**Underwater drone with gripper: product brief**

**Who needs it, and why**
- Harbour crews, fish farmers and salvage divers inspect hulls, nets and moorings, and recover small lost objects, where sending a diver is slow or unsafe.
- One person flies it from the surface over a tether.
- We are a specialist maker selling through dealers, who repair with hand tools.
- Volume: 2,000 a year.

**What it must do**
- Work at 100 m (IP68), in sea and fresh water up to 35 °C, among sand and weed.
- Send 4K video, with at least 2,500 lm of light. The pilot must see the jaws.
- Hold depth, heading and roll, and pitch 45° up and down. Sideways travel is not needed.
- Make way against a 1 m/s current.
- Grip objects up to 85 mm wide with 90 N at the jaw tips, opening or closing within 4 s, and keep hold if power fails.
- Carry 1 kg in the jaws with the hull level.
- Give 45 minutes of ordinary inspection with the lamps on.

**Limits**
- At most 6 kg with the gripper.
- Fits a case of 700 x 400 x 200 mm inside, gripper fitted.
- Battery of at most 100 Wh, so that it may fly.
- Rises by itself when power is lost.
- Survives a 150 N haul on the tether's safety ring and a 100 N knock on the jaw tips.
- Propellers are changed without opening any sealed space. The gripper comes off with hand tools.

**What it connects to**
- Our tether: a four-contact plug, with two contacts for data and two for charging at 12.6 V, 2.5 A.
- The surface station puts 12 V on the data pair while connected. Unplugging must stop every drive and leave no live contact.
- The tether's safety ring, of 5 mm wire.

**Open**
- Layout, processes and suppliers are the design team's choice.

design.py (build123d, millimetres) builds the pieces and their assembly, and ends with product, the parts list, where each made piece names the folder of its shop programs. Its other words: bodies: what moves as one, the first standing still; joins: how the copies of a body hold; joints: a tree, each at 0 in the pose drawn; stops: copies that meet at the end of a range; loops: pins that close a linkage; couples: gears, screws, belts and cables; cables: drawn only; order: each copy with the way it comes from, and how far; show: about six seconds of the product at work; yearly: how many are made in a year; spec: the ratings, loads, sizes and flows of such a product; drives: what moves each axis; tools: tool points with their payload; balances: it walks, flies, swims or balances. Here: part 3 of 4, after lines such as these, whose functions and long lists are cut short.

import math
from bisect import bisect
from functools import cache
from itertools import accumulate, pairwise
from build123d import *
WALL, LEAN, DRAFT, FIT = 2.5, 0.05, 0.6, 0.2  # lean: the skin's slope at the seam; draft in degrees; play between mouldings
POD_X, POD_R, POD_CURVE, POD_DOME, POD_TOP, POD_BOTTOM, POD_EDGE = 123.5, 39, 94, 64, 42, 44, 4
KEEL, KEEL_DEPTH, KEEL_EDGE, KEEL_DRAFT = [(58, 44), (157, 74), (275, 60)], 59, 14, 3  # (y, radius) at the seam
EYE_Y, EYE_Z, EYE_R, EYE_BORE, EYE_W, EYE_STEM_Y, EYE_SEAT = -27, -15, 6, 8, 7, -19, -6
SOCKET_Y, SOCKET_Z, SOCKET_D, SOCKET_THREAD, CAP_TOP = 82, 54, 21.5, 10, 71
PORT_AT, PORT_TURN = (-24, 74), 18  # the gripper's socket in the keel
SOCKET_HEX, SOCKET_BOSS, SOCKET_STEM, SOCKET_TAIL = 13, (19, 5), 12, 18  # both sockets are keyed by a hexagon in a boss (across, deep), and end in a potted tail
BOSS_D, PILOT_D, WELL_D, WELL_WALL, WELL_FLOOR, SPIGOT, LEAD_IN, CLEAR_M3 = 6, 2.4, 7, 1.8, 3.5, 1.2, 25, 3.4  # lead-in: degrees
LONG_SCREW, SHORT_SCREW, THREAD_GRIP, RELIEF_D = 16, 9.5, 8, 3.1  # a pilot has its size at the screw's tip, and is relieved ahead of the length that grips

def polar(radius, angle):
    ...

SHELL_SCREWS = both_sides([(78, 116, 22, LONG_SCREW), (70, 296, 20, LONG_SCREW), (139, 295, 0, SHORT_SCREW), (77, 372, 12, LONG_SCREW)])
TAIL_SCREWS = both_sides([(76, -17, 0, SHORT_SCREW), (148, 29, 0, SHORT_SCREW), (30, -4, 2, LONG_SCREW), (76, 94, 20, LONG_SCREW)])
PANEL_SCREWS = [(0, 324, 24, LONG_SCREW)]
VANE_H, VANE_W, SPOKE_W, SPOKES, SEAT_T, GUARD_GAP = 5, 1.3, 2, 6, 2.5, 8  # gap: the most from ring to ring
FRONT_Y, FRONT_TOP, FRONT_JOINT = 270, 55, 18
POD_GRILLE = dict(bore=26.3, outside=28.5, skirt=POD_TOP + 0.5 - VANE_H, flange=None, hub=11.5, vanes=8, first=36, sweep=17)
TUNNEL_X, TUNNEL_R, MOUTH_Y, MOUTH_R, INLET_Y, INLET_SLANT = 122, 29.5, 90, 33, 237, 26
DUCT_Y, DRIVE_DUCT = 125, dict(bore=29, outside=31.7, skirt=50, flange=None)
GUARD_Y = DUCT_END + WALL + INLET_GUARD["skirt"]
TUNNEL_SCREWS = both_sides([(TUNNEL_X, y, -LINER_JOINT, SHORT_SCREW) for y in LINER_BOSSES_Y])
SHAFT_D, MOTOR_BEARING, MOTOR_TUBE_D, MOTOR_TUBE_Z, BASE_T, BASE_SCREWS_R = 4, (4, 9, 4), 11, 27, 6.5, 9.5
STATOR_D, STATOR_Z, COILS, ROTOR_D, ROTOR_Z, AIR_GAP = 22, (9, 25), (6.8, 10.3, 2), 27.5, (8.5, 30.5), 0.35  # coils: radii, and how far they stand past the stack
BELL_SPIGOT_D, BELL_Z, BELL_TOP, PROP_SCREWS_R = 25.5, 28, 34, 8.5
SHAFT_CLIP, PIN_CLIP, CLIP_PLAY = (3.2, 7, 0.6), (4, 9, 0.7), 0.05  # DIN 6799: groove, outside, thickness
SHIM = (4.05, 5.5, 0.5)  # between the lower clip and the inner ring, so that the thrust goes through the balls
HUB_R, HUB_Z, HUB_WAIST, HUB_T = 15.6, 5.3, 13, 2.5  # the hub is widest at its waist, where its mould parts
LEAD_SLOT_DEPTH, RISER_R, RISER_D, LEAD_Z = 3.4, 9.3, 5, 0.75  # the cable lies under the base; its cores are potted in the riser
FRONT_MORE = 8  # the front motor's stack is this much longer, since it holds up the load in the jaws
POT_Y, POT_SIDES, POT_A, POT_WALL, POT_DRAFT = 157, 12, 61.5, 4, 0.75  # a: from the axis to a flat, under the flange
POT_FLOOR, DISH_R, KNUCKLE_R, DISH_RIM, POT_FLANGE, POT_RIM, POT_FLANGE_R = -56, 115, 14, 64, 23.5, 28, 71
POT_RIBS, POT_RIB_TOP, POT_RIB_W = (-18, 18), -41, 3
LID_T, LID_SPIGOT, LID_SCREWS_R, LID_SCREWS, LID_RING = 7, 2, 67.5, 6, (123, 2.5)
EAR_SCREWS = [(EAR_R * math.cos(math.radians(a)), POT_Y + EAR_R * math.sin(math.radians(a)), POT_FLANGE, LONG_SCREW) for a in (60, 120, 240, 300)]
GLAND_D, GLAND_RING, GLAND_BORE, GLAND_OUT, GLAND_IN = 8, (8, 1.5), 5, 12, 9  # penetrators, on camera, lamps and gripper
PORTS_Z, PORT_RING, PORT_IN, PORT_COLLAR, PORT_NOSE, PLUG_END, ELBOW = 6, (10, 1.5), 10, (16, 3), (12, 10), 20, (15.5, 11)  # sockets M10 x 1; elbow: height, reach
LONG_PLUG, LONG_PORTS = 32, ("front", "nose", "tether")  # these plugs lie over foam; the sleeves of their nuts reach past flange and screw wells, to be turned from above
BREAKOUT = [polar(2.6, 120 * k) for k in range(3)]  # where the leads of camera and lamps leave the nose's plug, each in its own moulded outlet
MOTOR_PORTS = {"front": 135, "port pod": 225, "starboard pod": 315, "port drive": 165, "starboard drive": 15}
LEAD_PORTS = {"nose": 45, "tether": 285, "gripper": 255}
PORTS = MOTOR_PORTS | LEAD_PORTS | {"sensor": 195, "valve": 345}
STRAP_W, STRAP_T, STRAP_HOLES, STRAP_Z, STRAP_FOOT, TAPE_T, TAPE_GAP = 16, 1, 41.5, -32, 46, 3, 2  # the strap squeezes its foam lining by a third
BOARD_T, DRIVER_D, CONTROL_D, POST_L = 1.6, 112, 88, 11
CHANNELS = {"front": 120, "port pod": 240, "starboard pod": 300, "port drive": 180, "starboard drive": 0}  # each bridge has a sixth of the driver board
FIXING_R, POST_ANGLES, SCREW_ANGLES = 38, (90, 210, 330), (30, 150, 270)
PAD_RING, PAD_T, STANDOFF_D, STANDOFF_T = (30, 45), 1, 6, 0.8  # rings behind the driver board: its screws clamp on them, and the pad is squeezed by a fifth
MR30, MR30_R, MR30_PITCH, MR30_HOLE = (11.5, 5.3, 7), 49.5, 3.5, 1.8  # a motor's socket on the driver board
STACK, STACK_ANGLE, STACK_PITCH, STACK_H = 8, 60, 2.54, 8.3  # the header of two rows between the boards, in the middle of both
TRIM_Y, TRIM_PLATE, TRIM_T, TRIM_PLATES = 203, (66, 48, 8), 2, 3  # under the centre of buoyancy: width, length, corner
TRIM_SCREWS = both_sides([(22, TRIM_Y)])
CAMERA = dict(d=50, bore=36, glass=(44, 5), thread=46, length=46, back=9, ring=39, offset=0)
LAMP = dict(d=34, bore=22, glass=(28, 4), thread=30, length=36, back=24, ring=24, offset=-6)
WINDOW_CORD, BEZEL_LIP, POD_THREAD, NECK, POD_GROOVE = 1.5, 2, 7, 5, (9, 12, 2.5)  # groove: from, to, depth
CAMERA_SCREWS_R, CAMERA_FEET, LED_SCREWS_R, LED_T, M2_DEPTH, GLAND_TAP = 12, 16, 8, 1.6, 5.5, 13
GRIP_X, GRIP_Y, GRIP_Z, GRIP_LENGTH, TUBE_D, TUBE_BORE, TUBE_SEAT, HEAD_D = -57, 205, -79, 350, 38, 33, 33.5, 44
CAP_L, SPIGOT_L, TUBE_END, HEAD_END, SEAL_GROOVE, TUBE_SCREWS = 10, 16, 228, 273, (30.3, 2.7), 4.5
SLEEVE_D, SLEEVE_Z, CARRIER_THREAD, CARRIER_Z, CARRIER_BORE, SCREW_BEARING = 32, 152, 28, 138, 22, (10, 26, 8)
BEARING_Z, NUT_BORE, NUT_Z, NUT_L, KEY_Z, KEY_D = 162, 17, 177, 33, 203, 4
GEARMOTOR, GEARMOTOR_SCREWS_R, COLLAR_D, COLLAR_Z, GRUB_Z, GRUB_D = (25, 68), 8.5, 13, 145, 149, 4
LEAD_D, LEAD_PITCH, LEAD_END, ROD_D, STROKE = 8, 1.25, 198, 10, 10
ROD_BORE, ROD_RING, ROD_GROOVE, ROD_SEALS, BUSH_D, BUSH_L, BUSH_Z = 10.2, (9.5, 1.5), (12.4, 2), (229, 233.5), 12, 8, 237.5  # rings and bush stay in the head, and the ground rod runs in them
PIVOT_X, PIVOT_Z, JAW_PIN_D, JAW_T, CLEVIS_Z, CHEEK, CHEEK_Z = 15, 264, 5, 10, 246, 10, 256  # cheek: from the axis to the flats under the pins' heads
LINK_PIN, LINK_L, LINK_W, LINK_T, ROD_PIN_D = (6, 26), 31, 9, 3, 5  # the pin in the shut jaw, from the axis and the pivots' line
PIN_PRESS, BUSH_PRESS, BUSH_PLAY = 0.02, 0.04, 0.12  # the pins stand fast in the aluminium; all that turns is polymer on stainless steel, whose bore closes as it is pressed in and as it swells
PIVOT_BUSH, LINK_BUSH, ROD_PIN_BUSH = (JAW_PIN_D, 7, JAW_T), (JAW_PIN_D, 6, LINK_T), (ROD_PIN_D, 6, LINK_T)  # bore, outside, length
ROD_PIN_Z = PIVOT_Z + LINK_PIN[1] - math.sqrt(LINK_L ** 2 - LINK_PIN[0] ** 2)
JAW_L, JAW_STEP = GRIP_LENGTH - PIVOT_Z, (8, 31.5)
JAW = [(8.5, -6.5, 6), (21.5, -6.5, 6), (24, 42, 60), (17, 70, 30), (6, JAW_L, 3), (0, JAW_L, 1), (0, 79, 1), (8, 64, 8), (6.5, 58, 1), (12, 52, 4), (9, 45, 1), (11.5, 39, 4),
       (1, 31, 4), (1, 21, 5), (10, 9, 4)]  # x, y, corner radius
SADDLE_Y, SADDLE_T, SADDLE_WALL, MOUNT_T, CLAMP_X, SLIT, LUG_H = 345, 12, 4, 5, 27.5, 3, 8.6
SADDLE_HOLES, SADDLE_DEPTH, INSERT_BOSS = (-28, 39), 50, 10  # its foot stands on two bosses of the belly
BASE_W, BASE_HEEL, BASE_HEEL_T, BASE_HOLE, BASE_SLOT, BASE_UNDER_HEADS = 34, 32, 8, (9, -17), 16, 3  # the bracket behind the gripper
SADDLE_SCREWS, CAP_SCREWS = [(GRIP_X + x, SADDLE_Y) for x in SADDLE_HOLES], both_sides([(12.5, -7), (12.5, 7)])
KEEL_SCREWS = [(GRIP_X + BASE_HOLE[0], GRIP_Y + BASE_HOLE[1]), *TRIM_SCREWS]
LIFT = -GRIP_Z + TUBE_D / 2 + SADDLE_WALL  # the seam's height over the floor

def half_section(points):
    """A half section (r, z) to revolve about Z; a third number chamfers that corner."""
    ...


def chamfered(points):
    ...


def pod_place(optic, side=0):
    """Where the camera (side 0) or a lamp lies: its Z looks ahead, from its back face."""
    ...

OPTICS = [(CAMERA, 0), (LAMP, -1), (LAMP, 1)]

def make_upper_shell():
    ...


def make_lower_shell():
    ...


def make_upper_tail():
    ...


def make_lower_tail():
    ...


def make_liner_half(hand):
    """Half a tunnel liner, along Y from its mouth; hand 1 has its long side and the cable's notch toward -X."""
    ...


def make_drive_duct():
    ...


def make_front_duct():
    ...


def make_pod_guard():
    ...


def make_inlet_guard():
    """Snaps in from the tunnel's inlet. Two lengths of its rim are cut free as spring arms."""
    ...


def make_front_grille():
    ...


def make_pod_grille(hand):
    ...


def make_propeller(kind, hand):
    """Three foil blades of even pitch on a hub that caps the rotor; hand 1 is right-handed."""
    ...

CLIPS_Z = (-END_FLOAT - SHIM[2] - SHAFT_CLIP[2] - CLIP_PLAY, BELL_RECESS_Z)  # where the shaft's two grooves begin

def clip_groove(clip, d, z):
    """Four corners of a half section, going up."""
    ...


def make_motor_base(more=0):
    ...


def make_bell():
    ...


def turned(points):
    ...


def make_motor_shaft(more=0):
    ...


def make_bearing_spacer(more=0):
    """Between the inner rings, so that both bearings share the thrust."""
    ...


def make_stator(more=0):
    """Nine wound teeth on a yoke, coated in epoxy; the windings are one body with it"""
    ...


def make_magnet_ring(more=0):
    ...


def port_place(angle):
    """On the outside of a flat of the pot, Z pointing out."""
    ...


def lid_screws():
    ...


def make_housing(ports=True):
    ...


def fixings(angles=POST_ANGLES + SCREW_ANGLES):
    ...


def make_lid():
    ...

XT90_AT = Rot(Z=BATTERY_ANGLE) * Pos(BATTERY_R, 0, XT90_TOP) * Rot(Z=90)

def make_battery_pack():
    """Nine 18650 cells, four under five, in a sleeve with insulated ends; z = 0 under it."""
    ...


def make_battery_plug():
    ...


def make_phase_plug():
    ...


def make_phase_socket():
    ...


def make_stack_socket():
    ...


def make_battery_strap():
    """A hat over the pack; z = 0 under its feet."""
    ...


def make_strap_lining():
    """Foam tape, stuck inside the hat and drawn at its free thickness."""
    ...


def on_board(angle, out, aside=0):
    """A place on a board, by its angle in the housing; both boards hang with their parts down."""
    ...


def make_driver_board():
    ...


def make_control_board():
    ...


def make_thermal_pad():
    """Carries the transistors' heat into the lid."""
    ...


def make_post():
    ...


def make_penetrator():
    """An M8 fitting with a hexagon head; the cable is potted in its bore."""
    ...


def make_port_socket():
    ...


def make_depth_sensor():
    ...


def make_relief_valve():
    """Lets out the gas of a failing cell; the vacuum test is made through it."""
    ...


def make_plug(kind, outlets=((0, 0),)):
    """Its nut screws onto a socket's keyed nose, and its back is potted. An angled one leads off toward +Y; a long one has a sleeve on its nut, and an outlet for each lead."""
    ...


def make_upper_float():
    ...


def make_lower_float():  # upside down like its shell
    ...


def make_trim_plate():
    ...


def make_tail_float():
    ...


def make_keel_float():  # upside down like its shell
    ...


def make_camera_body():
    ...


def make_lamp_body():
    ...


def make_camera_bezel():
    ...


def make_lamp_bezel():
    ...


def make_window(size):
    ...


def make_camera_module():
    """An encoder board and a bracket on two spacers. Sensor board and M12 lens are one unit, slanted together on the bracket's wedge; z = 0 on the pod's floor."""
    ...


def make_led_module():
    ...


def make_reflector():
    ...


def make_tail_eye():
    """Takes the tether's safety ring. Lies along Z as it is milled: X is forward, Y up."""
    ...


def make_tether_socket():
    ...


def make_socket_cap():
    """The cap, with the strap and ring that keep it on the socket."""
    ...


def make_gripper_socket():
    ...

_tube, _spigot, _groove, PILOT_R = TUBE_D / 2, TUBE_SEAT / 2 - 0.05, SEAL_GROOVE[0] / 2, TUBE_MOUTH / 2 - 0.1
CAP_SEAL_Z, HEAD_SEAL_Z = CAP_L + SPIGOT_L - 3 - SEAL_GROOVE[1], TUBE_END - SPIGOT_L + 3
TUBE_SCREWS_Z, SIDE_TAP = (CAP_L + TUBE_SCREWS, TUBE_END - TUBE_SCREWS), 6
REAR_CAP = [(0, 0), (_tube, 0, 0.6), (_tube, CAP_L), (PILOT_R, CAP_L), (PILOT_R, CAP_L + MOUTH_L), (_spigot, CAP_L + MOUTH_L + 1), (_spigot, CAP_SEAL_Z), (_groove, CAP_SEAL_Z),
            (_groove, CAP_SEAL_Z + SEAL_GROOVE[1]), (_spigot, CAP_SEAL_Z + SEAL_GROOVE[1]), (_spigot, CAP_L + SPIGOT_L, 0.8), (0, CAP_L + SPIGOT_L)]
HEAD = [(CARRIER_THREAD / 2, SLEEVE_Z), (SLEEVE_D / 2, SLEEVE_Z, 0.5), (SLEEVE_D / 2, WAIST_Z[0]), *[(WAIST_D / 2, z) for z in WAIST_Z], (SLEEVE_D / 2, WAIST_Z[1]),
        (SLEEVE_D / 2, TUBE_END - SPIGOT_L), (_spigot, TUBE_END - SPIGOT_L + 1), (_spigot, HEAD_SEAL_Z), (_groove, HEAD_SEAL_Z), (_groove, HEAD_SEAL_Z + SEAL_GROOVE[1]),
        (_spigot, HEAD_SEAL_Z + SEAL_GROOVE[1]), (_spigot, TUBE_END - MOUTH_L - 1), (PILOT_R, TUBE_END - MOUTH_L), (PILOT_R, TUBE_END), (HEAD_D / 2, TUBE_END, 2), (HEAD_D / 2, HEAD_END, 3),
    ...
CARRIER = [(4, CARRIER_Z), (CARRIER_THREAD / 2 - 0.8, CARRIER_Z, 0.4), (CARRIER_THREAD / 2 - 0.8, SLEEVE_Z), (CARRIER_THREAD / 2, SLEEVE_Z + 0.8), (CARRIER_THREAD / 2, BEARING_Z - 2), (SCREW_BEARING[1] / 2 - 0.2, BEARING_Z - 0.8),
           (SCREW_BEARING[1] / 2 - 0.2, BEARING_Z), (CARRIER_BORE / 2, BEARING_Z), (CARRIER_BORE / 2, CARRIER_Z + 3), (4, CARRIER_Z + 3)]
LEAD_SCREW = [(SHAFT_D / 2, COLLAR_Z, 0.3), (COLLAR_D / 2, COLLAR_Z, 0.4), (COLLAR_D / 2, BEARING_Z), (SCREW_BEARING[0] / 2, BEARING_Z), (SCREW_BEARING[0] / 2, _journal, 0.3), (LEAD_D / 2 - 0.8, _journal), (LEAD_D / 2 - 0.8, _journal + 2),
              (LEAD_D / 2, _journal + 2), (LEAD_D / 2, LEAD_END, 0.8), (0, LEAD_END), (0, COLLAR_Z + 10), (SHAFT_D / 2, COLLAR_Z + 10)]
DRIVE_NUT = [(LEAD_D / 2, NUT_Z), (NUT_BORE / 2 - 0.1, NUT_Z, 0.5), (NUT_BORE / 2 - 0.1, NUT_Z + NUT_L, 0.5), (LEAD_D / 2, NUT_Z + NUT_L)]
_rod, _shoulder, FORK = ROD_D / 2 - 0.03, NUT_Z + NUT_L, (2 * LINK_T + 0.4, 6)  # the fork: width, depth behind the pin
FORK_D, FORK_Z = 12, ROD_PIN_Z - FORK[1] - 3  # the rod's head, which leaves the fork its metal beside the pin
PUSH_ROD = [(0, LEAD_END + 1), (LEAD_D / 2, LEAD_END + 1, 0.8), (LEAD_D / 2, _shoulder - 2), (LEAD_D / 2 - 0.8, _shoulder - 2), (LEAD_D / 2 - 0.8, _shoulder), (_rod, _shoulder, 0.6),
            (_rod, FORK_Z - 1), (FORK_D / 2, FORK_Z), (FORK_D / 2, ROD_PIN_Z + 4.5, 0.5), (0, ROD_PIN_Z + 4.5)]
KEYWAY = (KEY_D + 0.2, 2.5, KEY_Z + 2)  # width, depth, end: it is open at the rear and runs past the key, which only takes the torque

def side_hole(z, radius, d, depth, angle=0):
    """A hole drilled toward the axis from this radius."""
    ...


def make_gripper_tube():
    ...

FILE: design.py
def make_rear_cap():
    with BuildPart() as cap:
        revolve(half_section(REAR_CAP), Axis.Z)
        Cylinder(GLAND_D / 2, 2 * GLAND_TAP, mode=Mode.SUBTRACT)
        Hole(GLAND_BORE / 2)
        with Locations(*CAP_SCREWS):
            Cylinder(3 / 2, 2 * SIDE_TAP, mode=Mode.SUBTRACT)
        add([side_hole(TUBE_SCREWS_Z[0], PILOT_R, 3, SIDE_TAP, angle) for angle in (0, 180)], mode=Mode.SUBTRACT)
    return cap.part


def make_gripper_head():
    with BuildPart() as head:
        revolve(half_section(HEAD), Axis.Z)
        with Locations((0, 0, CLEVIS_Z)):
            Box(HEAD_D + 2, JAW_T + 0.3, 40, align=(Align.CENTER, Align.CENTER, Align.MIN), mode=Mode.SUBTRACT)
        with Locations((0, 0, CHEEK_Z)), GridLocations(1, 2 * CHEEK + HEAD_D, 1, 2):
            Box(HEAD_D, HEAD_D, 40, align=(Align.CENTER, Align.CENTER, Align.MIN), mode=Mode.SUBTRACT)
        with Locations(Plane.XZ), Locations((-PIVOT_X, PIVOT_Z), (PIVOT_X, PIVOT_Z)):
            Hole(JAW_PIN_D / 2)
        add([side_hole(TUBE_SCREWS_Z[1], PILOT_R, 3, SIDE_TAP, angle) for angle in (0, 180)] + [side_hole(KEY_Z, SLEEVE_D / 2, KEY_D, 9)], mode=Mode.SUBTRACT)
    return head.part


def make_motor_carrier():
    with BuildPart() as carrier:
        revolve(half_section(CARRIER), Axis.Z)
        with Locations((0, 0, CARRIER_Z)), PolarLocations(GEARMOTOR_SCREWS_R, 2, 90):
            Cylinder(2.7 / 2, 8, mode=Mode.SUBTRACT)
        add(side_hole(GRUB_Z, CARRIER_THREAD / 2, GRUB_D + 1, 5), mode=Mode.SUBTRACT)
    return carrier.part


def make_lead_screw():
    with BuildPart() as screw:
        revolve(half_section(LEAD_SCREW), Axis.Z)
        add(side_hole(GRUB_Z, COLLAR_D / 2, GRUB_D, COLLAR_D + 1), mode=Mode.SUBTRACT)
    return screw.part


def make_drive_nut():
    with BuildPart() as nut:
        revolve(half_section(DRIVE_NUT), Axis.Z)
        with BuildSketch(Plane.YZ.offset(NUT_BORE / 2 - KEYWAY[1])), Locations((0, NUT_Z)):
            SlotCenterToCenter(2 * (KEYWAY[2] - NUT_Z), KEYWAY[0], rotation=90)
        extrude(amount=5, mode=Mode.SUBTRACT)
    return nut.part


def make_push_rod():
    with BuildPart() as rod:
        revolve(half_section(PUSH_ROD), Axis.Z)
        with Locations((0, 0, ROD_PIN_Z - FORK[1])):
            Box(FORK_D + 2, FORK[0], 20, align=(Align.CENTER, Align.CENTER, Align.MIN), mode=Mode.SUBTRACT)
        with Locations(Plane.XZ), Locations((0, ROD_PIN_Z)):
            Hole(ROD_PIN_D / 2 - 0.01)
    return rod.part


def make_gearmotor():
    d, length = GEARMOTOR
    with BuildPart() as motor:
        revolve(half_section([(0, -length), (d / 2 - 0.3, -length, 1), (d / 2 - 0.3, -30), (d / 2, -30), (d / 2, 0, 0.4), (3.95, 0), (3.95, 2.5), (SHAFT_D / 2 + 0.05, 2.5), (SHAFT_D / 2 + 0.05, -5), (0, -5)]), Axis.Z)
        with PolarLocations(GEARMOTOR_SCREWS_R, 2, 90):
            Cylinder(2.5 / 2, 10, mode=Mode.SUBTRACT)
    return motor.part


def make_gearmotor_shaft():
    with BuildPart() as shaft:
        revolve(half_section([(0, -4.9), (SHAFT_D / 2 - 0.01, -4.9), (SHAFT_D / 2 - 0.01, 15, 0.3), (0, 15)]), Axis.Z)
        with Locations((SHAFT_D / 2 + 0.5, 0, 12)):
            Box(2, 5, 12, mode=Mode.SUBTRACT)
    return shaft.part


def jaw_outline():
    with BuildSketch() as plan:
        Polygon(*[(x, y) for x, y, _ in JAW], align=None)
        for x, y, radius in JAW:
            fillet(plan.vertices().sort_by_distance((x, y))[0], radius)
    return plan.sketch


JAW_HOLES = [((PIVOT_X, 0), PIVOT_BUSH[1]), (LINK_PIN, JAW_PIN_D)]


def make_jaw():
    """From the gripper's axis and the pivots' line; the link lies in the step."""
    with BuildPart() as jaw:
        extrude(jaw_outline(), amount=JAW_T / 2, both=True)
        with Locations((PIVOT_X, sum(JAW_STEP) / 2, 0)):
            Box(40, JAW_STEP[1] - JAW_STEP[0], JAW_T, align=(Align.CENTER, Align.CENTER, Align.MIN), mode=Mode.SUBTRACT)
        for place, d in JAW_HOLES:
            with Locations(place):
                Hole(d / 2)
    return jaw.part


LINK_HOLES = [(0, ROD_PIN_BUSH[1]), (LINK_L, LINK_BUSH[1])]


def make_link():
    with BuildPart() as link:
        with BuildSketch(), Locations((LINK_L / 2, 0)):
            SlotCenterToCenter(LINK_L, LINK_W)
        extrude(amount=LINK_T)
        for x, d in LINK_HOLES:
            with Locations((x, 0, LINK_T)):
                Hole(d / 2)
    return link.part


UNDER_KEEL, UNDER_BELLY = -GRIP_Z - KEEL_DEPTH, -GRIP_Z - SADDLE_DEPTH  # from the keel, and from the saddle's bosses, to the gripper's axis


def base_profile():
    """The bracket's extruded section, in y and z: y = 0 against the gripper's cap, z = 0 against the keel."""
    end = -UNDER_KEEL - 12
    return chamfered([(-BASE_HEEL, 0, 0.5), (-BASE_HEEL, -BASE_HEEL_T, 1), (-MOUNT_T, -BASE_HEEL_T, 1), (-MOUNT_T, end, 1), (0, end, 0.5), (0, 0, 0.5)])


def make_gripper_base():
    """An angle that holds the gripper's cap; its slot lets the cable in sideways."""
    with BuildPart() as base:
        with BuildSketch(Plane.YZ):
            Polygon(*base_profile(), align=None)
        extrude(amount=BASE_W / 2, both=True)
        with Locations(BASE_HOLE):
            Hole(4.5 / 2, BASE_HEEL_T + 1)
        with BuildSketch(Plane.XZ), Locations((0, -UNDER_KEEL - BASE_SLOT / 2)):
            SlotCenterToCenter(BASE_SLOT, BASE_SLOT, rotation=90)
        extrude(amount=MOUNT_T + 1, mode=Mode.SUBTRACT)
        with Locations(Plane.XZ.offset(MOUNT_T)), Locations(*[(x, z - UNDER_KEEL) for x, z in CAP_SCREWS]):
            CounterBoreHole(CLEAR_M3 / 2, 6 / 2, MOUNT_T - BASE_UNDER_HEADS, MOUNT_T + 1)
    return base.part


SADDLE_ENDS = (SADDLE_HOLES[0] - 6, SADDLE_HOLES[1] + 6)


def saddle_outline(slit=True):
    ring = _tube + SADDLE_WALL
    with BuildSketch() as plan:
        Circle(ring)
        with Locations((sum(SADDLE_ENDS) / 2, UNDER_BELLY - MOUNT_T / 2)):
            Rectangle(SADDLE_ENDS[1] - SADDLE_ENDS[0], MOUNT_T)
        Rectangle(2 * _tube - 4, UNDER_BELLY - 1, align=(Align.CENTER, Align.MIN))
        with Locations((CLAMP_X, 0)):
            Rectangle(10.5, LUG_H)
        fillet(plan.vertices().filter_by(lambda v: 15 < abs(v.X) < ring and 0 < abs(v.Y) < UNDER_BELLY - 1), 2.6)
        Circle(_tube + 0.02, mode=Mode.SUBTRACT)
        if slit:
            with Locations((CLAMP_X, 0)):
                Rectangle(20, SLIT, mode=Mode.SUBTRACT)
    return plan.sketch


def make_saddle():
    """A slit clamp round the tube, with a foot toward +Y."""
    with BuildPart() as saddle:
        extrude(saddle_outline(), amount=SADDLE_T / 2, both=True)
        add([Solid.make_cylinder(4.5 / 2, 16, Plane((x, y, 0), z_dir=(0, 1, 0))) for x, y in (*((x, UNDER_BELLY - 8) for x in SADDLE_HOLES), (CLAMP_X, -8))], mode=Mode.SUBTRACT)
    return saddle.part


# ======== Standard parts; a screw's origin lies under its head
def make_screw(d, length, head, high, key):
    """Socket cap (ISO 4762) when the head is as high as the thread is wide, else button or pan head."""
    crown = [(head / 2, high, high / 10)] if high >= d else [(head / 2, high * 0.2), (head * 0.43, high * 0.6), (head * 0.25, high)]
    with BuildPart() as screw:
        revolve(half_section([(0, -length), (d / 2, -length, d / 8), (d / 2, 0), (head / 2, 0), *crown, (0, high)]), Axis.Z)
        with BuildSketch(Plane.XY.offset(high)):
            RegularPolygon(key / 2, 6, major_radius=False)
        extrude(amount=-high * 0.6, mode=Mode.SUBTRACT)
    return screw.part


def make_tapping_screw(length):
    with BuildPart() as screw:
        revolve(half_section([(0, -length), (0.3, -length), (1.45, 2.3 - length), (1.45, 0), (2.75, 0), (2.75, 1.4), (1.8, 2.4), (0, 2.4)]), Axis.Z)
        with Locations((0, 0, 2.4)), PolarLocations(0, 2, angular_range=180):
            Box(3, 0.7, 2.6, mode=Mode.SUBTRACT)
    return screw.part


def make_set_screw(d, length):
    with BuildPart() as screw:
        revolve(half_section([(0, -length), (d / 2, -length, d * 0.12), (d / 2, 0), (0, 0)]), Axis.Z)
        with BuildSketch():
            RegularPolygon(d / 4, 6, major_radius=False)
        extrude(amount=-2, mode=Mode.SUBTRACT)
    return screw.part


def make_nut(d, flats, high):
    with BuildPart() as nut:
        with BuildSketch():
            RegularPolygon(flats / 2, 6, major_radius=False)
            Circle(d / 2, mode=Mode.SUBTRACT)
        extrude(amount=high)
    return nut.part


def make_ring(bore, outside, high):
    return turned([(bore / 2, 0), (outside / 2, 0), (outside / 2, high), (bore / 2, high)])


def make_bush(bore, outside, length):
    return make_ring(bore + BUSH_PLAY, outside + BUSH_PRESS, length)


def make_dowel(d, length):
    return turned([(0, 0), (d / 2, 0, d / 10), (d / 2, length, d / 10), (0, length)])


def make_o_ring(bore, cord):
    with BuildPart() as ring:
        Torus((bore + cord) / 2, cord / 2)
    return ring.part

def make_clip(groove, outside, thick):
    with BuildPart() as clip:
        with BuildSketch():
            Circle(outside / 2)
            Circle(groove / 2, mode=Mode.SUBTRACT)
            Polygon((0, -groove * 0.42), (outside * 0.57, -groove * 0.6), (outside * 0.57, groove * 0.6), (0, groove * 0.42), align=None, mode=Mode.SUBTRACT)
        extrude(amount=thick)
    return clip.part


PIVOT_GRIP, LINK_GRIP = 2 * CHEEK + 0.2, LINK_T + JAW_T / 2 + 0.4


def make_clevis_pin(grip):
    """A headed pin with a groove for its clip; grip is from the head to the clip."""
    d, groove = JAW_PIN_D + PIN_PRESS, -grip - PIN_CLIP[2] - CLIP_PLAY
    return turned([(0, groove - 1.5), (d / 2, groove - 1.5, 0.4), *clip_groove(PIN_CLIP, d, groove), (d / 2, 0), (3.5, 0), (3.5, 1.5, 0.3), (0, 1.5)])


# ======== Where everything stands
UP = Pos(0, 0, LIFT)
OVER = Rot(X=180)
DOWN = UP * Rot(Y=180)
SIDES = (-1, 1)
THRUSTERS = {"front": UP * Pos(0, FRONT_Y, VANE_H - KEEL_DEPTH) * Rot(Z=180),
             "port pod": UP * Pos(-POD_X, 0, VANE_H - POD_BOTTOM), "starboard pod": UP * Pos(POD_X, 0, VANE_H - POD_BOTTOM) * Rot(Z=180),
             **{f"{name} drive": UP * Plane((side * TUNNEL_X, DUCT_Y + VANE_H, 0), x_dir=(-side, 0, 0), z_dir=(0, 1, 0)).location for name, side in (("port", -1), ("starboard", 1))}}
MOTORS = list(THRUSTERS.values())
MOTOR_TOPS = [MOTORS[0] * Pos(0, 0, FRONT_MORE), *MOTORS[1:]]  # for all that stands above the stacks
LID_AT = UP * Pos(0, POT_Y, POT_RIM)
DRIVER_AT = LID_AT * Pos(0, 0, -LID_SPIGOT - STANDOFF_T) * OVER
CONTROL_AT = DRIVER_AT * Pos(0, 0, BOARD_T + POST_L)
PHASE_SOCKETS = {name: DRIVER_AT * on_board(angle, MR30_R) * Pos(0, 0, BOARD_T) * Rot(Z=90) for name, angle in CHANNELS.items()}
CAMERA_AT, *LAMPS = [UP * pod_place(optic, side) for optic, side in OPTICS]
GRIPPER = UP * Pos(GRIP_X, GRIP_Y, GRIP_Z) * Rot(X=-90)
JAWS = [UP * Pos(GRIP_X, GRIP_Y + PIVOT_Z, GRIP_Z) * Rot(Y=turn) for turn in (180, 0)]
LINKS = [place * Pos(0, ROD_PIN_Z - PIVOT_Z, 0.1) * Rot(Z=math.degrees(math.acos(LINK_PIN[0] / LINK_L))) for place in JAWS]
SADDLE_AT = UP * Pos(GRIP_X, SADDLE_Y, GRIP_Z)
PACK_AT, STRAP_AT = UP * Pos(0, POT_Y, POT_RIB_TOP), UP * Pos(0, POT_Y, STRAP_Z)
SOCKET_AT = UP * Pos(0, SOCKET_Y, SOCKET_Z)
KEEL_PORT = UP * Pos(*PORT_AT, -KEEL_DEPTH) * Rot(Z=PORT_TURN) * Rot(Y=180)
POT_PORTS = {name: UP * port_place(angle) * Rot(Z=180 if name == "starboard drive" else 0) for name, angle in PORTS.items()}  # the drives' plugs lead aft
GLANDS = [CAMERA_AT * OVER, *[lamp * Pos(0, LAMP["offset"]) * OVER for lamp in LAMPS], GRIPPER * OVER]
HULL_SCREWS = SHELL_SCREWS + TAIL_SCREWS + PANEL_SCREWS + EAR_SCREWS


def on_side(z, radius, angle=0):
    """On the gripper, pointing out from its axis."""
    return GRIPPER * Pos(0, 0, z) * Rot(Z=angle) * Pos(radius, 0) * Rot(Y=90)


if __name__ == "__main__":
    liner_a, liner_b, pod_guard, drive_duct, inlet_guard = make_liner_half(1), make_liner_half(-1), make_pod_guard(), make_drive_duct(), make_inlet_guard()
    motor_base, stator, magnet_ring, bell, motor_shaft, clip = make_motor_base(), make_stator(), make_magnet_ring(), make_bell(), make_motor_shaft(), make_clip(*SHAFT_CLIP)
    inner_ring, outer_ring, sleeve, shim = make_ring(4, 5.6, 4), make_ring(6, 9, 4), make_bearing_spacer(), make_ring(*SHIM)
    button_m3x8, button_m3x6, button_m25x6, cap_m3x10 = make_screw(3, 8, 5.7, 1.65, 2), make_screw(3, 6, 5.7, 1.65, 2), make_screw(2.5, 6, 4.7, 1.4, 1.5), make_screw(3, 10, 5.5, 3, 2.5)
    button_m4x10, button_m4x12, cap_m2x20, pan_m2x5 = make_screw(4, 10, 7.6, 2.2, 2.5), make_screw(4, 12, 7.6, 2.2, 2.5), make_screw(2, 20, 3.8, 2, 1.5), make_screw(2, 5, 4, 1.6, 1.3)
    long_screw, short_screw, insert = make_tapping_screw(LONG_SCREW), make_tapping_screw(SHORT_SCREW), turned([(2, -6), (2.5, -6), (2.5, 0), (2, 0)])
    penetrator, gland_ring, port_ring, socket_nut = make_penetrator(), make_o_ring(*GLAND_RING), make_o_ring(*PORT_RING), make_nut(10, 16, 5)
    port_socket, straight_plug, angled_plug, phase_socket, phase_plug = make_port_socket(), make_plug("straight"), make_plug("angled"), make_phase_socket(), make_phase_plug()
    long_plug, pivot_bush, link_bush, rod_pin_bush = make_plug("long"), make_bush(*PIVOT_BUSH), make_bush(*LINK_BUSH), make_bush(*ROD_PIN_BUSH)
    spacer, standoff, trim_plate = make_post(), make_ring(3.2, STANDOFF_D, STANDOFF_T), make_trim_plate()
    lamp_body, lamp_bezel, lamp_window, led, reflector = make_lamp_body(), make_lamp_bezel(), make_window(LAMP), make_led_module(), make_reflector()
    lamp_ring, tube_ring, rod_ring = make_o_ring(LAMP["ring"], WINDOW_CORD), make_o_ring(30, 2), make_o_ring(*ROD_RING)
    jaw, link, link_pin, pivot, pin_clip = make_jaw(), make_link(), make_clevis_pin(LINK_GRIP), make_clevis_pin(PIVOT_GRIP), make_clip(*PIN_CLIP)
    bearings = [place for motor, top in zip(MOTORS, MOTOR_TOPS) for place in (motor, top * Pos(0, 0, MOTOR_TUBE_Z - MOTOR_BEARING[2]))]
    assembly = Compound(children=[
        DOWN * make_lower_shell(),  # Lower shell-1
        UP * make_upper_shell(),  # Upper shell-1
        DOWN * make_lower_tail(),  # Lower tail-1
        UP * make_upper_tail(),  # Upper tail-1
        *[UP * Pos(x, y, z - WELL_FLOOR) * OVER * long_screw for x, y, z, length in HULL_SCREWS if length == LONG_SCREW],  # Hull screw
        *[UP * Pos(x, y, z - WELL_FLOOR) * OVER * short_screw for x, y, z, length in HULL_SCREWS if length == SHORT_SCREW],  # Arm screw
        *[UP * Pos(x, y, z - WELL_FLOOR) * OVER * short_screw for x, y, z, _ in TUNNEL_SCREWS],  # Tunnel screw
        UP * Plane((-EYE_W / 2, EYE_Y, EYE_Z), x_dir=(0, 1, 0), z_dir=(1, 0, 0)).location * make_tail_eye(),  # Tail eye-1
        UP * Pos(0, EYE_STEM_Y, EYE_SEAT + WALL) * make_ring(4.3, 9, 0.8),  # Eye washer-1
        UP * Pos(0, EYE_STEM_Y, EYE_SEAT + WALL + 0.8) * make_screw(4, 8, 7.6, 2.2, 2.5),  # Eye screw-1
        *[place * Pos(TUNNEL_X, MOUTH_Y) * liner_a for place in (DOWN, UP)],  # Right liner half
        *[place * Pos(-TUNNEL_X, MOUTH_Y) * liner_b for place in (UP, DOWN)],  # Left liner half
        UP * Pos(0, FRONT_Y, FRONT_TOP - VANE_H) * OVER * make_front_grille(),  # Front grille-1
        UP * Pos(-POD_X, 0, POD_GRILLE["skirt"]) * Rot(Z=90) * OVER * make_pod_grille(-1),  # Port pod grille-1
        UP * Pos(POD_X, 0, POD_GRILLE["skirt"]) * Rot(Z=90) * OVER * make_pod_grille(1),  # Starboard pod grille-1
        MOTORS[0] * make_front_duct(),  # Front duct-1
        *[motor * pod_guard for motor in MOTORS[1:3]],  # Pod guard
        *[motor * drive_duct for motor in MOTORS[3:]],  # Drive duct
        *[motor * Pos(0, 0, GUARD_Y - DUCT_Y - VANE_H) * Rot(Z=90) * OVER * inlet_guard for motor in MOTORS[3:]],  # Inlet guard
        MOTORS[0] * make_motor_base(FRONT_MORE),  # Front motor base-1
        MOTORS[0] * make_stator(FRONT_MORE),  # Front stator-1
        MOTORS[0] * make_magnet_ring(FRONT_MORE),  # Front magnet ring-1
        MOTORS[0] * make_motor_shaft(FRONT_MORE),  # Front motor shaft-1
        MOTORS[0] * make_bearing_spacer(FRONT_MORE),  # Front bearing spacer-1
        *[motor * motor_base for motor in MOTORS[1:]],  # Motor base
        *[motor * stator for motor in MOTORS[1:]],  # Stator
        *[motor * magnet_ring for motor in MOTORS[1:]],  # Magnet ring
        *[top * bell for top in MOTOR_TOPS],  # Rotor bell
        *[motor * motor_shaft for motor in MOTORS[1:]],  # Motor shaft
        *[place * inner_ring for place in bearings],  # Motor bearing inner
        *[place * outer_ring for place in bearings],  # Motor bearing outer
        *[motor * sleeve for motor in MOTORS[1:]],  # Bearing spacer
        *[motor * Pos(0, 0, -SHIM[2]) * shim for motor in MOTORS],  # Shaft shim
        *[place * Pos(0, 0, z + 0.02) * clip for ends in zip(MOTORS, MOTOR_TOPS) for place, z in zip(ends, CLIPS_Z)],  # Shaft clip
        *[motor * Pos(0, side * BASE_SCREWS_R, -SEAT_T) * OVER * button_m3x8 for motor in MOTORS for side in SIDES],  # Motor screw
        *[top * Pos(side * PROP_SCREWS_R, 0, BELL_TOP + HUB_T) * button_m3x8 for top in MOTOR_TOPS for side in SIDES],  # Propeller screw
        MOTORS[0] * make_propeller("front", 1),  # Front propeller-1
        MOTORS[1] * make_propeller("pod", -1),  # Port pod propeller-1
        MOTORS[2] * make_propeller("pod", 1),  # Starboard pod propeller-1
        MOTORS[3] * make_propeller("drive", -1),  # Port drive propeller-1
        MOTORS[4] * make_propeller("drive", 1),  # Starboard drive propeller-1
        UP * Pos(0, POT_Y) * make_housing(),  # Housing-1
        LID_AT * make_lid(),  # Housing lid-1
        LID_AT * Pos(0, 0, -0.98) * make_o_ring(*LID_RING),  # Lid O-ring-1
        *[UP * Pos(x, POT_Y + y, POT_FLANGE) * OVER * cap_m3x10 for x, y in lid_screws()],  # Lid screw
        *[POT_PORTS[name] * port_socket for name in MOTOR_PORTS],  # Motor socket
        POT_PORTS["front"] * long_plug,  # Front plug-1
        *[POT_PORTS[name] * straight_plug for name in MOTOR_PORTS if "pod" in name],  # Motor plug
        *[POT_PORTS[name] * angled_plug for name in MOTOR_PORTS if "drive" in name],  # Drive plug
        *[POT_PORTS[name] * port_socket for name in LEAD_PORTS],  # Lead socket
        POT_PORTS["nose"] * make_plug("long", BREAKOUT),  # Nose plug-1
        POT_PORTS["tether"] * long_plug,  # Deck plug-1
        POT_PORTS["gripper"] * straight_plug,  # Lead plug-1
        POT_PORTS["sensor"] * make_depth_sensor(),  # Depth sensor-1
        POT_PORTS["valve"] * make_relief_valve(),  # Relief valve-1
        *[place * Pos(0, 0, 0.57) * port_ring for place in POT_PORTS.values()],  # Port O-ring
        *[place * Pos(0, 0, -POT_WALL) * OVER * Rot(Z=30) * socket_nut for place in POT_PORTS.values()],  # Port nut
        *[place * penetrator for place in GLANDS],  # Penetrator
        *[place * Pos(0, 0, 0.57) * gland_ring for place in GLANDS],  # Penetrator O-ring
        PACK_AT * make_battery_pack(),  # Battery pack-1
        PACK_AT * XT90_AT * make_battery_plug(),  # Battery plug-1
        STRAP_AT * make_battery_strap(),  # Battery strap-1
        STRAP_AT * make_strap_lining(),  # Strap lining-1
        *[STRAP_AT * Pos(0, side * STRAP_HOLES, STRAP_T) * short_screw for side in SIDES],  # Strap screw
        DRIVER_AT * make_driver_board(),  # Driver board-1
        DRIVER_AT * on_board(STACK_ANGLE, 0) * Pos(0, 0, BOARD_T) * make_stack_socket(),  # Stack socket-1
        *[place * phase_socket for place in PHASE_SOCKETS.values()],  # Phase socket
        *[place * Pos(0, 0, MR30[2]) * phase_plug for place in PHASE_SOCKETS.values()],  # Phase plug
        LID_AT * Pos(0, 0, -LID_SPIGOT - PAD_T) * make_thermal_pad(),  # Thermal pad-1
        *[LID_AT * Pos(x, y, -LID_SPIGOT - STANDOFF_T) * standoff for x, y in fixings()],  # Driver standoff
        *[DRIVER_AT * on_board(angle, FIXING_R) * Pos(0, 0, BOARD_T) * button_m3x6 for angle in SCREW_ANGLES],  # Driver screw
        *[CONTROL_AT * on_board(angle, FIXING_R) * OVER * spacer for angle in POST_ANGLES],  # Board post
        CONTROL_AT * make_control_board(),  # Control board-1
        *[CONTROL_AT * on_board(angle, FIXING_R) * Pos(0, 0, BOARD_T) * button_m3x6 for angle in POST_ANGLES],  # Board screw
        UP * make_upper_float(),  # Upper float-1
        DOWN * make_lower_float(),  # Lower float-1
        UP * make_tail_float(),  # Tail float-1
        DOWN * make_keel_float(),  # Keel float-1
        *[UP * Pos(0, TRIM_Y, -KEEL_DEPTH - k * TRIM_T) * trim_plate for k in range(1, TRIM_PLATES + 1)],  # Trim plate
        *[UP * Pos(x, y, -KEEL_DEPTH - TRIM_PLATES * TRIM_T) * OVER * button_m4x12 for x, y in TRIM_SCREWS],  # Trim screw
        SOCKET_AT * make_tether_socket(),  # Tether socket-1
        SOCKET_AT * make_socket_cap(),  # Socket cap-1
        KEEL_PORT * make_gripper_socket(),  # Gripper socket-1
        KEEL_PORT * angled_plug,  # Gripper plug-1
        *[place * Pos(0, 0, -SOCKET_BOSS[1]) * Rot(Z=30) * OVER * socket_nut for place in (SOCKET_AT, KEEL_PORT)],  # Socket nut
        CAMERA_AT * make_camera_body(),  # Camera body-1
        CAMERA_AT * Pos(0, 0, CAMERA["back"]) * make_camera_module(),  # Camera module-1
        *[CAMERA_AT * Pos(side * CAMERA_SCREWS_R, 0, CAMERA["back"] + CAMERA_FEET) * cap_m2x20 for side in SIDES],  # Camera screw
        CAMERA_AT * Pos(0, 0, CAMERA["length"] - 0.57) * make_o_ring(CAMERA["ring"], WINDOW_CORD),  # Camera O-ring-1
        CAMERA_AT * Pos(0, 0, CAMERA["length"]) * make_window(CAMERA),  # Camera window-1
        CAMERA_AT * make_camera_bezel(),  # Camera bezel-1
        *[lamp * lamp_body for lamp in LAMPS],  # Lamp body
        *[lamp * Pos(0, 0, LAMP["back"]) * led for lamp in LAMPS],  # LED module
        *[lamp * Pos(side * LED_SCREWS_R, 0, LAMP["back"] + LED_T) * pan_m2x5 for lamp in LAMPS for side in SIDES],  # LED screw
        *[lamp * Pos(0, 0, LAMP["back"] + LED_T) * reflector for lamp in LAMPS],  # Reflector
        *[lamp * Pos(0, 0, LAMP["length"] - 0.57) * lamp_ring for lamp in LAMPS],  # Lamp O-ring
        *[lamp * Pos(0, 0, LAMP["length"]) * lamp_window for lamp in LAMPS],  # Lamp window
        *[lamp * lamp_bezel for lamp in LAMPS],  # Lamp bezel
        *[UP * Pos(x, y, -depth) * OVER * insert for places, depth in ((KEEL_SCREWS, KEEL_DEPTH), (SADDLE_SCREWS, SADDLE_DEPTH)) for x, y in places],  # Keel insert
        UP * Pos(GRIP_X, GRIP_Y, -KEEL_DEPTH) * make_gripper_base(),  # Gripper base-1
        SADDLE_AT * Rot(X=90) * make_saddle(),  # Gripper saddle-1
        *[UP * Pos(x, y, -SADDLE_DEPTH - MOUNT_T) * OVER * button_m4x10 for x, y in SADDLE_SCREWS],  # Saddle screw
        UP * Pos(*KEEL_SCREWS[0], -KEEL_DEPTH - BASE_HEEL_T) * OVER * make_screw(4, 14, 7.6, 2.2, 2.5),  # Base screw-1
        SADDLE_AT * Pos(CLAMP_X, 0, -LUG_H / 2) * OVER * make_screw(4, 12, 7, 4, 3),  # Clamp screw-1
        SADDLE_AT * Pos(CLAMP_X, 0, LUG_H / 2) * Rot(Z=30) * make_nut(4, 7, 3.2),  # Clamp nut-1
        *[GRIPPER * Pos(x, y, -BASE_UNDER_HEADS) * OVER * button_m3x6 for x, y in CAP_SCREWS],  # Cap screw
        GRIPPER * make_gripper_tube(),  # Gripper tube-1
        GRIPPER * make_rear_cap(),  # Gripper cap-1
        GRIPPER * make_gripper_head(),  # Gripper head-1
        *[GRIPPER * Pos(0, 0, z + SEAL_GROOVE[1] / 2) * tube_ring for z in (CAP_SEAL_Z, HEAD_SEAL_Z)],  # Tube O-ring
        *[on_side(z, TUBE_D / 2, angle) * button_m3x6 for z in TUBE_SCREWS_Z for angle in (0, 180)],  # Tube screw
        GRIPPER * make_motor_carrier(),  # Motor carrier-1
        GRIPPER * Pos(0, 0, CARRIER_Z) * make_gearmotor(),  # Gearmotor-1
        GRIPPER * Pos(0, 0, CARRIER_Z) * make_gearmotor_shaft(),  # Gearmotor shaft-1
        *[GRIPPER * Pos(0, side * GEARMOTOR_SCREWS_R, CARRIER_Z + 3) * button_m25x6 for side in SIDES],  # Gearmotor screw
        GRIPPER * make_lead_screw(),  # Lead screw-1
        on_side(GRUB_Z, SHAFT_D / 2 - 0.5 + 5) * make_set_screw(GRUB_D, 5),  # Collar screw-1
        GRIPPER * Pos(0, 0, BEARING_Z) * make_ring(10, 15.1, 8),  # Thrust bearing inner-1
        GRIPPER * Pos(0, 0, BEARING_Z) * make_ring(15.7, 26, 8),  # Thrust bearing outer-1
        GRIPPER * Pos(0, 0, BEARING_Z + SCREW_BEARING[2]) * make_nut(8, 13, 4),  # Bearing nut-1
        GRIPPER * make_drive_nut(),  # Drive nut-1
        on_side(KEY_Z, NUT_BORE / 2 - KEYWAY[1] + 10.2) * make_set_screw(KEY_D, 10),  # Key screw-1
        GRIPPER * make_push_rod(),  # Push rod-1
        *[GRIPPER * Pos(0, 0, z + ROD_GROOVE[1] / 2) * rod_ring for z in ROD_SEALS],  # Rod O-ring
        GRIPPER * Pos(0, 0, BUSH_Z) * make_ring(ROD_D, BUSH_D + 0.04, BUSH_L),  # Rod bush-1
        UP * Pos(GRIP_X, GRIP_Y + ROD_PIN_Z, GRIP_Z - 5) * make_dowel(ROD_PIN_D, 10),  # Rod pin-1
        *[place * jaw for place in JAWS],  # Jaw
        *[place * Pos(PIVOT_X, 0, -JAW_T / 2) * pivot_bush for place in JAWS],  # Jaw bush
        *[place * link for place in LINKS],  # Link
        *[place * Pos(LINK_L, 0) * link_bush for place in LINKS],  # Link bush
        *[place * rod_pin_bush for place in LINKS],  # Rod pin bush
        *[place * Pos(*LINK_PIN, LINK_T + 0.2) * link_pin for place in JAWS],  # Link pin
        *[place * Pos(PIVOT_X, 0, CHEEK) * pivot for place in JAWS],  # Jaw pin
        *[place * Pos(x, y, z - PIN_CLIP[2] - 0.02) * Rot(Z=-90) * pin_clip for place in JAWS for x, y, z in ((PIVOT_X, 0, CHEEK - PIVOT_GRIP), (*LINK_PIN, LINK_T + 0.2 - LINK_GRIP))],  # Pin clip
    ])


# ======== The product
def at(place, *point):
    return [round(v, 3) for v in (place * Pos(*point or (0, 0, 0))).position]


def way(place, *direction):
    return [round(v, 5) for v in (place * Pos(*direction)).position - place.position]


def put(names, place=UP, direction=(0, 0, 1), travel=40):
    return {"put": names.split(", ") if isinstance(names, str) else names, "from": way(place, *direction), "travel": travel}


def group(name, first, *steps):
    return {"group": name, "steps": [{"put": first.split(", ")}, *steps]}


def copies(name, *numbers):
    return [f"{name}-{n}" for n in numbers]


def every(name, count):
    return copies(name, *range(1, count + 1))


def thread(male, d, pitch, start, end):
    return {"male": male, "d": d, "pitch": pitch, "from": list(start), "to": list(end)}


def axial(male, d, pitch, z0, z1, x=0, y=0):
    return thread(male, d, pitch, (x, y, z0), (x, y, z1))


def made(folder, material, finish, *threads):
    return {"folder": folder, "material": material, "finish": finish} | ({"threads": list(threads)} if threads else {})


def bought(name, material, finish, grams, *threads):
    return {"bought": name, "material": material, "finish": finish, "grams": grams} | ({"threads": list(threads)} if threads else {})


def stainless(name):
    return {"bought": name, "material": "stainless steel 316", "finish": "stainless steel"}


def seal(bore, cord):
    return {"bought": f"ORING {bore}x{cord}", "material": "rubber NBR", "finish": "black rubber"}


BACK, BELOW, AHEAD = (0, 0, -1), (0, 0, -1), (0, 1, 0)
DUCTS = ["Front duct-1", "Pod guard-1", "Pod guard-2", "Drive duct-1", "Drive duct-2"]
PROPS = [f"{name.capitalize()} propeller-1" for name in THRUSTERS]
LONG_SCREWS = sum(length == LONG_SCREW for *_, length in HULL_SCREWS)


def of_motor(piece, n):
    """The front motor is longer, so that five of its pieces are its own."""
    return f"Front {piece.lower()}-1" if n == 1 else f"{piece}-{n - 1}"


def thruster_steps(n, name, place):
    pair, more = (2 * n - 1, 2 * n), (FRONT_MORE if n == 1 else 0)
    return [group(f"{name} shaft", of_motor("Motor shaft", n), put(f"Shaft clip-{pair[1]}", place, (-1, 0, 0), 8)),
            group(f"{name} rotor", f"Rotor bell-{n}", put(f"@{name} shaft", place, travel=36 + more), put(of_motor("Magnet ring", n), place, BACK, 34 + more)),
            group(f"{name} motor", of_motor("Motor base", n), put(f"Motor bearing outer-{pair[0]}, Motor bearing inner-{pair[0]}", place, BACK, 8), put(of_motor("Bearing spacer", n), place, travel=24 + more),
                  put(f"Motor bearing outer-{pair[1]}, Motor bearing inner-{pair[1]}", place, travel=8), put(of_motor("Stator", n), place, travel=20 + more), put(f"@{name} rotor", place, travel=32 + more),
                  put(f"Shaft shim-{n}", place, BACK, 6), put(f"Shaft clip-{pair[0]}", place, (-1, 0, 0), 22), put(PROPS[n - 1], place, travel=30 + more), put(copies("Propeller screw", *pair), place, travel=12)),
            group(f"{name} thruster", DUCTS[n - 1], put(f"@{name} motor", place, travel=80), put(copies("Motor screw", *pair), place, BACK, 14))]


def gland_steps(n):
    return [put(f"{name}-{n}", GLANDS[n - 1], travel=15) for name in ("Penetrator O-ring", "Penetrator")]


def port_steps(n, name, place):
    return [put(f"Port O-ring-{n}", place, travel=15), put(name, place, travel=15), {"put": [f"Port nut-{n}"], "path": [way(place, 0, 0, -7), [0, 0, 34]]}]


def lamp_steps(n, place):
    return group(f"lamp {n}", f"Lamp body-{n}", *gland_steps(n + 1), put(f"LED module-{n}", place, travel=16),
                 put(copies("LED screw", 2 * n - 1, 2 * n), place, travel=18), put(f"Reflector-{n}", place, travel=14), put(f"Lamp O-ring-{n}", place, travel=5), put(f"Lamp window-{n}", place, travel=6),
                 put(f"Lamp bezel-{n}", place, travel=18))


POT_FITTINGS = every("Motor socket", 5) + every("Lead socket", 3) + ["Depth sensor-1", "Relief valve-1"]
POT_PLUGS = ["Front plug-1", *every("Motor plug", 2), *every("Drive plug", 2), "Nose plug-1", "Deck plug-1", "Lead plug-1"]
GRILLES = ["Front grille-1", "Port pod grille-1", "Starboard pod grille-1"]
INSERTS = every("Keel insert", len(KEEL_SCREWS + SADDLE_SCREWS))
ORDER = [
    *[step for n, (name, place) in enumerate(THRUSTERS.items(), 1) for step in thruster_steps(n, name, place)],
    group("port tunnel", "Right liner half-1", put("@port drive thruster"), put("Left liner half-1"), put("Inlet guard-1", UP, AHEAD, 75)),
    group("starboard tunnel", "Left liner half-2", put("@starboard drive thruster"), put("Right liner half-2"), put("Inlet guard-2", UP, AHEAD, 75)),
    group("drivers", "Driver board-1", put([*every("Phase socket", 5), "Stack socket-1"], UP, BELOW, 6)),
    group("electronics", "Housing lid-1", put("Thermal pad-1", UP, BELOW, 6), put(every("Driver standoff", 6), UP, BELOW, 6), put("@drivers", UP, BELOW, 6), put(every("Driver screw", 3), UP, BELOW, 10),
          put(every("Board post", 3), UP, BELOW, 10), put("Control board-1", UP, BELOW, 8), put(every("Board screw", 3), UP, BELOW, 10), put(every("Phase plug", 5), UP, BELOW, 10)),
    group("strap", "Battery strap-1", put("Strap lining-1", UP, BELOW, 32)),
    group("housing", "Housing-1", put("Battery pack-1", travel=75), put("@strap", travel=72), put(every("Strap screw", 2), travel=80),
          *[step for n, (name, place) in enumerate(zip(POT_FITTINGS, POT_PORTS.values()), 1) for step in port_steps(n, name, place)],
          put("Battery plug-1", travel=62), put("Lid O-ring-1", travel=6), put("@electronics"), put(every("Lid screw", LID_SCREWS), UP, BELOW, 90)),
    group("camera", "Camera body-1", *gland_steps(1), put("Camera module-1", CAMERA_AT), put(every("Camera screw", 2), CAMERA_AT, travel=45),
          put("Camera O-ring-1", CAMERA_AT, travel=5), put("Camera window-1", CAMERA_AT, travel=6), put("Camera bezel-1", CAMERA_AT, travel=20)),
    *[lamp_steps(n, place) for n, place in enumerate(LAMPS, 1)],
    *[group(f"link {n}", f"Link-{n}", put(f"Link bush-{n}, Rod pin bush-{n}", travel=5)) for n in (1, 2)], *[group(f"jaw {n}", f"Jaw-{n}", put(f"Jaw bush-{n}", travel=12)) for n in (1, 2)],
    group("rod", "Push rod-1", put("@link 1", GRIPPER, travel=12), put("@link 2", GRIPPER, travel=12), put("Rod pin-1", travel=12)),
    group("screw", "Lead screw-1", put("Thrust bearing inner-1, Thrust bearing outer-1", GRIPPER, travel=35), put("Bearing nut-1", GRIPPER, travel=28)),
    group("gripper drive", "Gearmotor-1, Gearmotor shaft-1", put("Motor carrier-1", GRIPPER, travel=20), put(every("Gearmotor screw", 2), GRIPPER, travel=30), put("@screw", GRIPPER, travel=20), put("Collar screw-1", GRIPPER, (1, 0, 0), 16)),
    group("gripper cap", "Gripper cap-1", put("Tube O-ring-1", GRIPPER, travel=10), *gland_steps(4)),
    group("gripper", "Gripper head-1", *[put(name, GRIPPER, travel=46) for name in (*every("Rod O-ring", 2), "Rod bush-1")], put("@rod", GRIPPER, travel=75),
          put("Drive nut-1", GRIPPER, BACK, 62), put("Key screw-1", GRIPPER, (1, 0, 0), 14), put("@gripper drive", GRIPPER, BACK, 50),
          *[step for n, place in enumerate(JAWS, 1) for step in (put(f"@jaw {n}", place, (1, 0, 0), 30), put(f"Jaw pin-{n}", place, travel=36), put(f"Link pin-{n}", place, travel=28),
                                                                   put(f"Pin clip-{2 * n - 1}", place, (0, 1, 0), 14), put(f"Pin clip-{2 * n}", place, (0, 1, 0), 14))],
          put("Tube O-ring-2", GRIPPER, BACK, 155), put("Gripper tube-1", GRIPPER, BACK, 165), put("Gripper saddle-1", GRIPPER, BACK, 80), put("Clamp nut-1", GRIPPER, BACK, 80), put("Clamp screw-1", UP, BELOW, 30),
          put("@gripper cap", GRIPPER, BACK, 20), put(copies("Tube screw", 1, 3), GRIPPER, (1, 0, 0), 10), put(copies("Tube screw", 2, 4), GRIPPER, (-1, 0, 0), 10),
          put("Gripper base-1", GRIPPER, BACK, 20), put(every("Cap screw", 4), GRIPPER, BACK, 45)),
    group("belly", "Lower shell-1", put(INSERTS, UP, BELOW, 10), put("Gripper socket-1", UP, BELOW, 22), put("Socket nut-2", travel=90)),
    group("deck", "Upper tail-1", put("Tether socket-1, Socket cap-1", travel=22), put("Socket nut-1", UP, BELOW, 60)),
    {"put": ["Lower tail-1"]}, put("Tail eye-1", UP, BELOW), put("Eye washer-1"), put("Eye screw-1"), put("@belly", travel=85),
    put("@port pod thruster", travel=75), put("@starboard pod thruster", travel=75), put("@front thruster", travel=90), put("Lower float-1, Keel float-1", travel=80), put("@housing", travel=90),
    put("@port tunnel", travel=75), put("@starboard tunnel", travel=75), put(every("Tunnel screw", len(TUNNEL_SCREWS)), UP, BELOW, 25),
    put("@camera", travel=70), put("@lamp 1", travel=70), put("@lamp 2", travel=70),
    *[{"put": [name], "path": [way(place, 0, 0, 7), [0, 0, 50]]} for name, place in zip(POT_PLUGS, POT_PORTS.values())], put("Upper float-1, Tail float-1", travel=65),
    put("Upper shell-1", travel=65), put("@deck", travel=65),
    put(every("Hull screw", LONG_SCREWS) + every("Arm screw", len(HULL_SCREWS) - LONG_SCREWS), UP, BELOW, 105), put(GRILLES, travel=45),
    put("@gripper", UP, BELOW, 20), put("Saddle screw-1, Saddle screw-2, Base screw-1", UP, BELOW, 55), put("Gripper plug-1", UP, BELOW, 45),
    *[put(name, UP, BELOW, 45) for name in every("Trim plate", TRIM_PLATES)], put(every("Trim screw", 2), UP, BELOW, 45)]

# Rails
#   10.8 V, 80 A   battery pack, with its own fuse, thermistor and protection -> XT90 and 6 mm2 leads -> main switch on the driver board -> five bridges, and a 7 A fuse to the control board
#   5 V, 2 A       step-down converter on the control board: camera, modem and the 3.3 V regulator
#   3.3 V, 0.3 A   controller, the five commutating chips, attitude sensor and depth sensor
#   24 V, 0.8 A    step-up converter on the control board: gripper
# Loads
#   five thrusters, 14 A peak   a bridge, a shunt and a commutating chip each; 3 x 1.2 mm2 in thin-wall ETFE, by an MR30 plug to a socket in the housing's wall, then plug and cable to the stator; no encoder, no brake
#                               The controller reads the sum of the five currents, and holds the pack's current to 45 A after ten seconds. Resistors hold every bridge off until its chip runs.
#   pack's thermistor           two cores to a plug on the control board. At 45 C the pilot is warned; from 50 C the limit falls evenly, to 10 A at 58 C, which the pack sheds in water of 40 C.
#                               Camera and gripper stay on, and the pack's own cut-out at 70 C is not reached.
#   gripper motor, 0.4 A        bridge on the control board, which chops at 0.8 A; the controller reads the current and stops the motor when the jaws stall; two cores by the keel's socket
#   two lamps, 1.1 A each       a 2 A fuse and a dimming transistor each; two cores from the nose's plug
#   camera                      six cores from the nose's plug: 5 V, serial line and the tether's data pair
#   depth sensor                four cores, I2C
#   tether socket               four cores: the data pair, and two for the charger (12.6 V, 2.5 A), behind a 3 A fuse and an ideal diode; a second 3 A fuse sits where this branch leaves the battery's inlet
# Stop. Pulling the plug stops everything, and no contact of the open socket is live.
# The two boards meet in a pin header. The plugs are soldered and potted on their leads after these are threaded through shell and nut.
# The nose's plug comes overmoulded on its three leads, whose other ends are potted in the penetrators. No wire or contact lies bare in the flooded hull.
# In the housing a small plug's cores are drawn as one, and every lead is 80 longer than drawn, so that the plugs go in under the raised lid
MOTOR_CABLE, CAMERA_CABLE, THIN_CABLE, PHASE_CORE, CORE, BATTERY_LEAD = 5, 3.6, 3, 1.7, 1.4, 5

def cable(d, finish, *corners):
    """Straight runs between corners, bent at a little over three diameters."""
    corners = [Vector(corner) for corner in corners]
    ways = [(b - a).normalized() for a, b in pairwise(corners)]
    points = [(corners[0], ways[0])]
    for corner, (before, after) in zip(corners[1:], pairwise(ways)):
        half = math.radians(before.get_angle(after)) / 2
        if half > 0.01:
            radius = 3.15 * d
            points += [(corner - before * radius * math.tan(half), before), (corner + (after - before).normalized() * radius * (1 / math.cos(half) - 1), (before + after).normalized()),
                       (corner + after * radius * math.tan(half), after)]
    points.append((corners[-1], ways[-1]))
    return {"d": d, "finish": finish, "through": [["frame", [round(v, 2) for v in point], [round(v, 3) for v in heading]] for point, heading in points]}


def port(name, out, x=0, y=0):
    return at(POT_PORTS[name], x, y, out)


def plug_end(name, more=0, x=0, y=0):
    return port(name, (LONG_PLUG if name in LONG_PORTS else PLUG_END) + more, x, y)


def hull(*points, side=1):
    return [at(UP, side * x, y, z) for x, y, z in points]


def motor_cable(name, *corners):
    return cable(MOTOR_CABLE, "black rubber", *corners, at(THRUSTERS[name], RISER_R, 0, LEAD_Z))


def phase_cores(name):
    """From the socket's tail to the plug under the driver board, and from the cable's end up to the coils."""
    cores, socket, inward, sag = [], PHASE_SOCKETS[name], -PORT_IN - 6, 11
    order = math.copysign(1, Vector(way(socket, 1, 0, 0)).dot(Vector(way(POT_PORTS[name], 0, 1, 0))))
    down = math.copysign(sag, -way(POT_PORTS[name], 1, 0, 0)[2])
    for k, colour in enumerate(("blue rubber", "yellow rubber", "white rubber")):
        aside, (x, y) = order * (k - 1) * 2, polar(1.1, 120 * k)
        pin = at(socket, (k - 1) * MR30_PITCH, 0, 2 * MR30[2])
        cores.append(cable(PHASE_CORE, colour, port(name, -PORT_IN, 0, aside), port(name, inward, 0, aside), port(name, inward, down, aside), [*pin[:2], LIFT + PORTS_Z - sag], pin))
        cores.append(cable(PHASE_CORE, colour, *(at(THRUSTERS[name], RISER_R + x, y, z) for z in (LEAD_Z, STATOR_Z[0] - COILS[2]))))
    return cores


def lamp_cable(lamp, outlet, straight, *corners):
    return cable(THIN_CABLE, "black rubber", plug_end("nose", 0, *outlet), plug_end("nose", straight, *outlet), *corners, at(lamp, 0, LAMP["offset"], -22), at(lamp, 0, LAMP["offset"], LAMP["back"]))
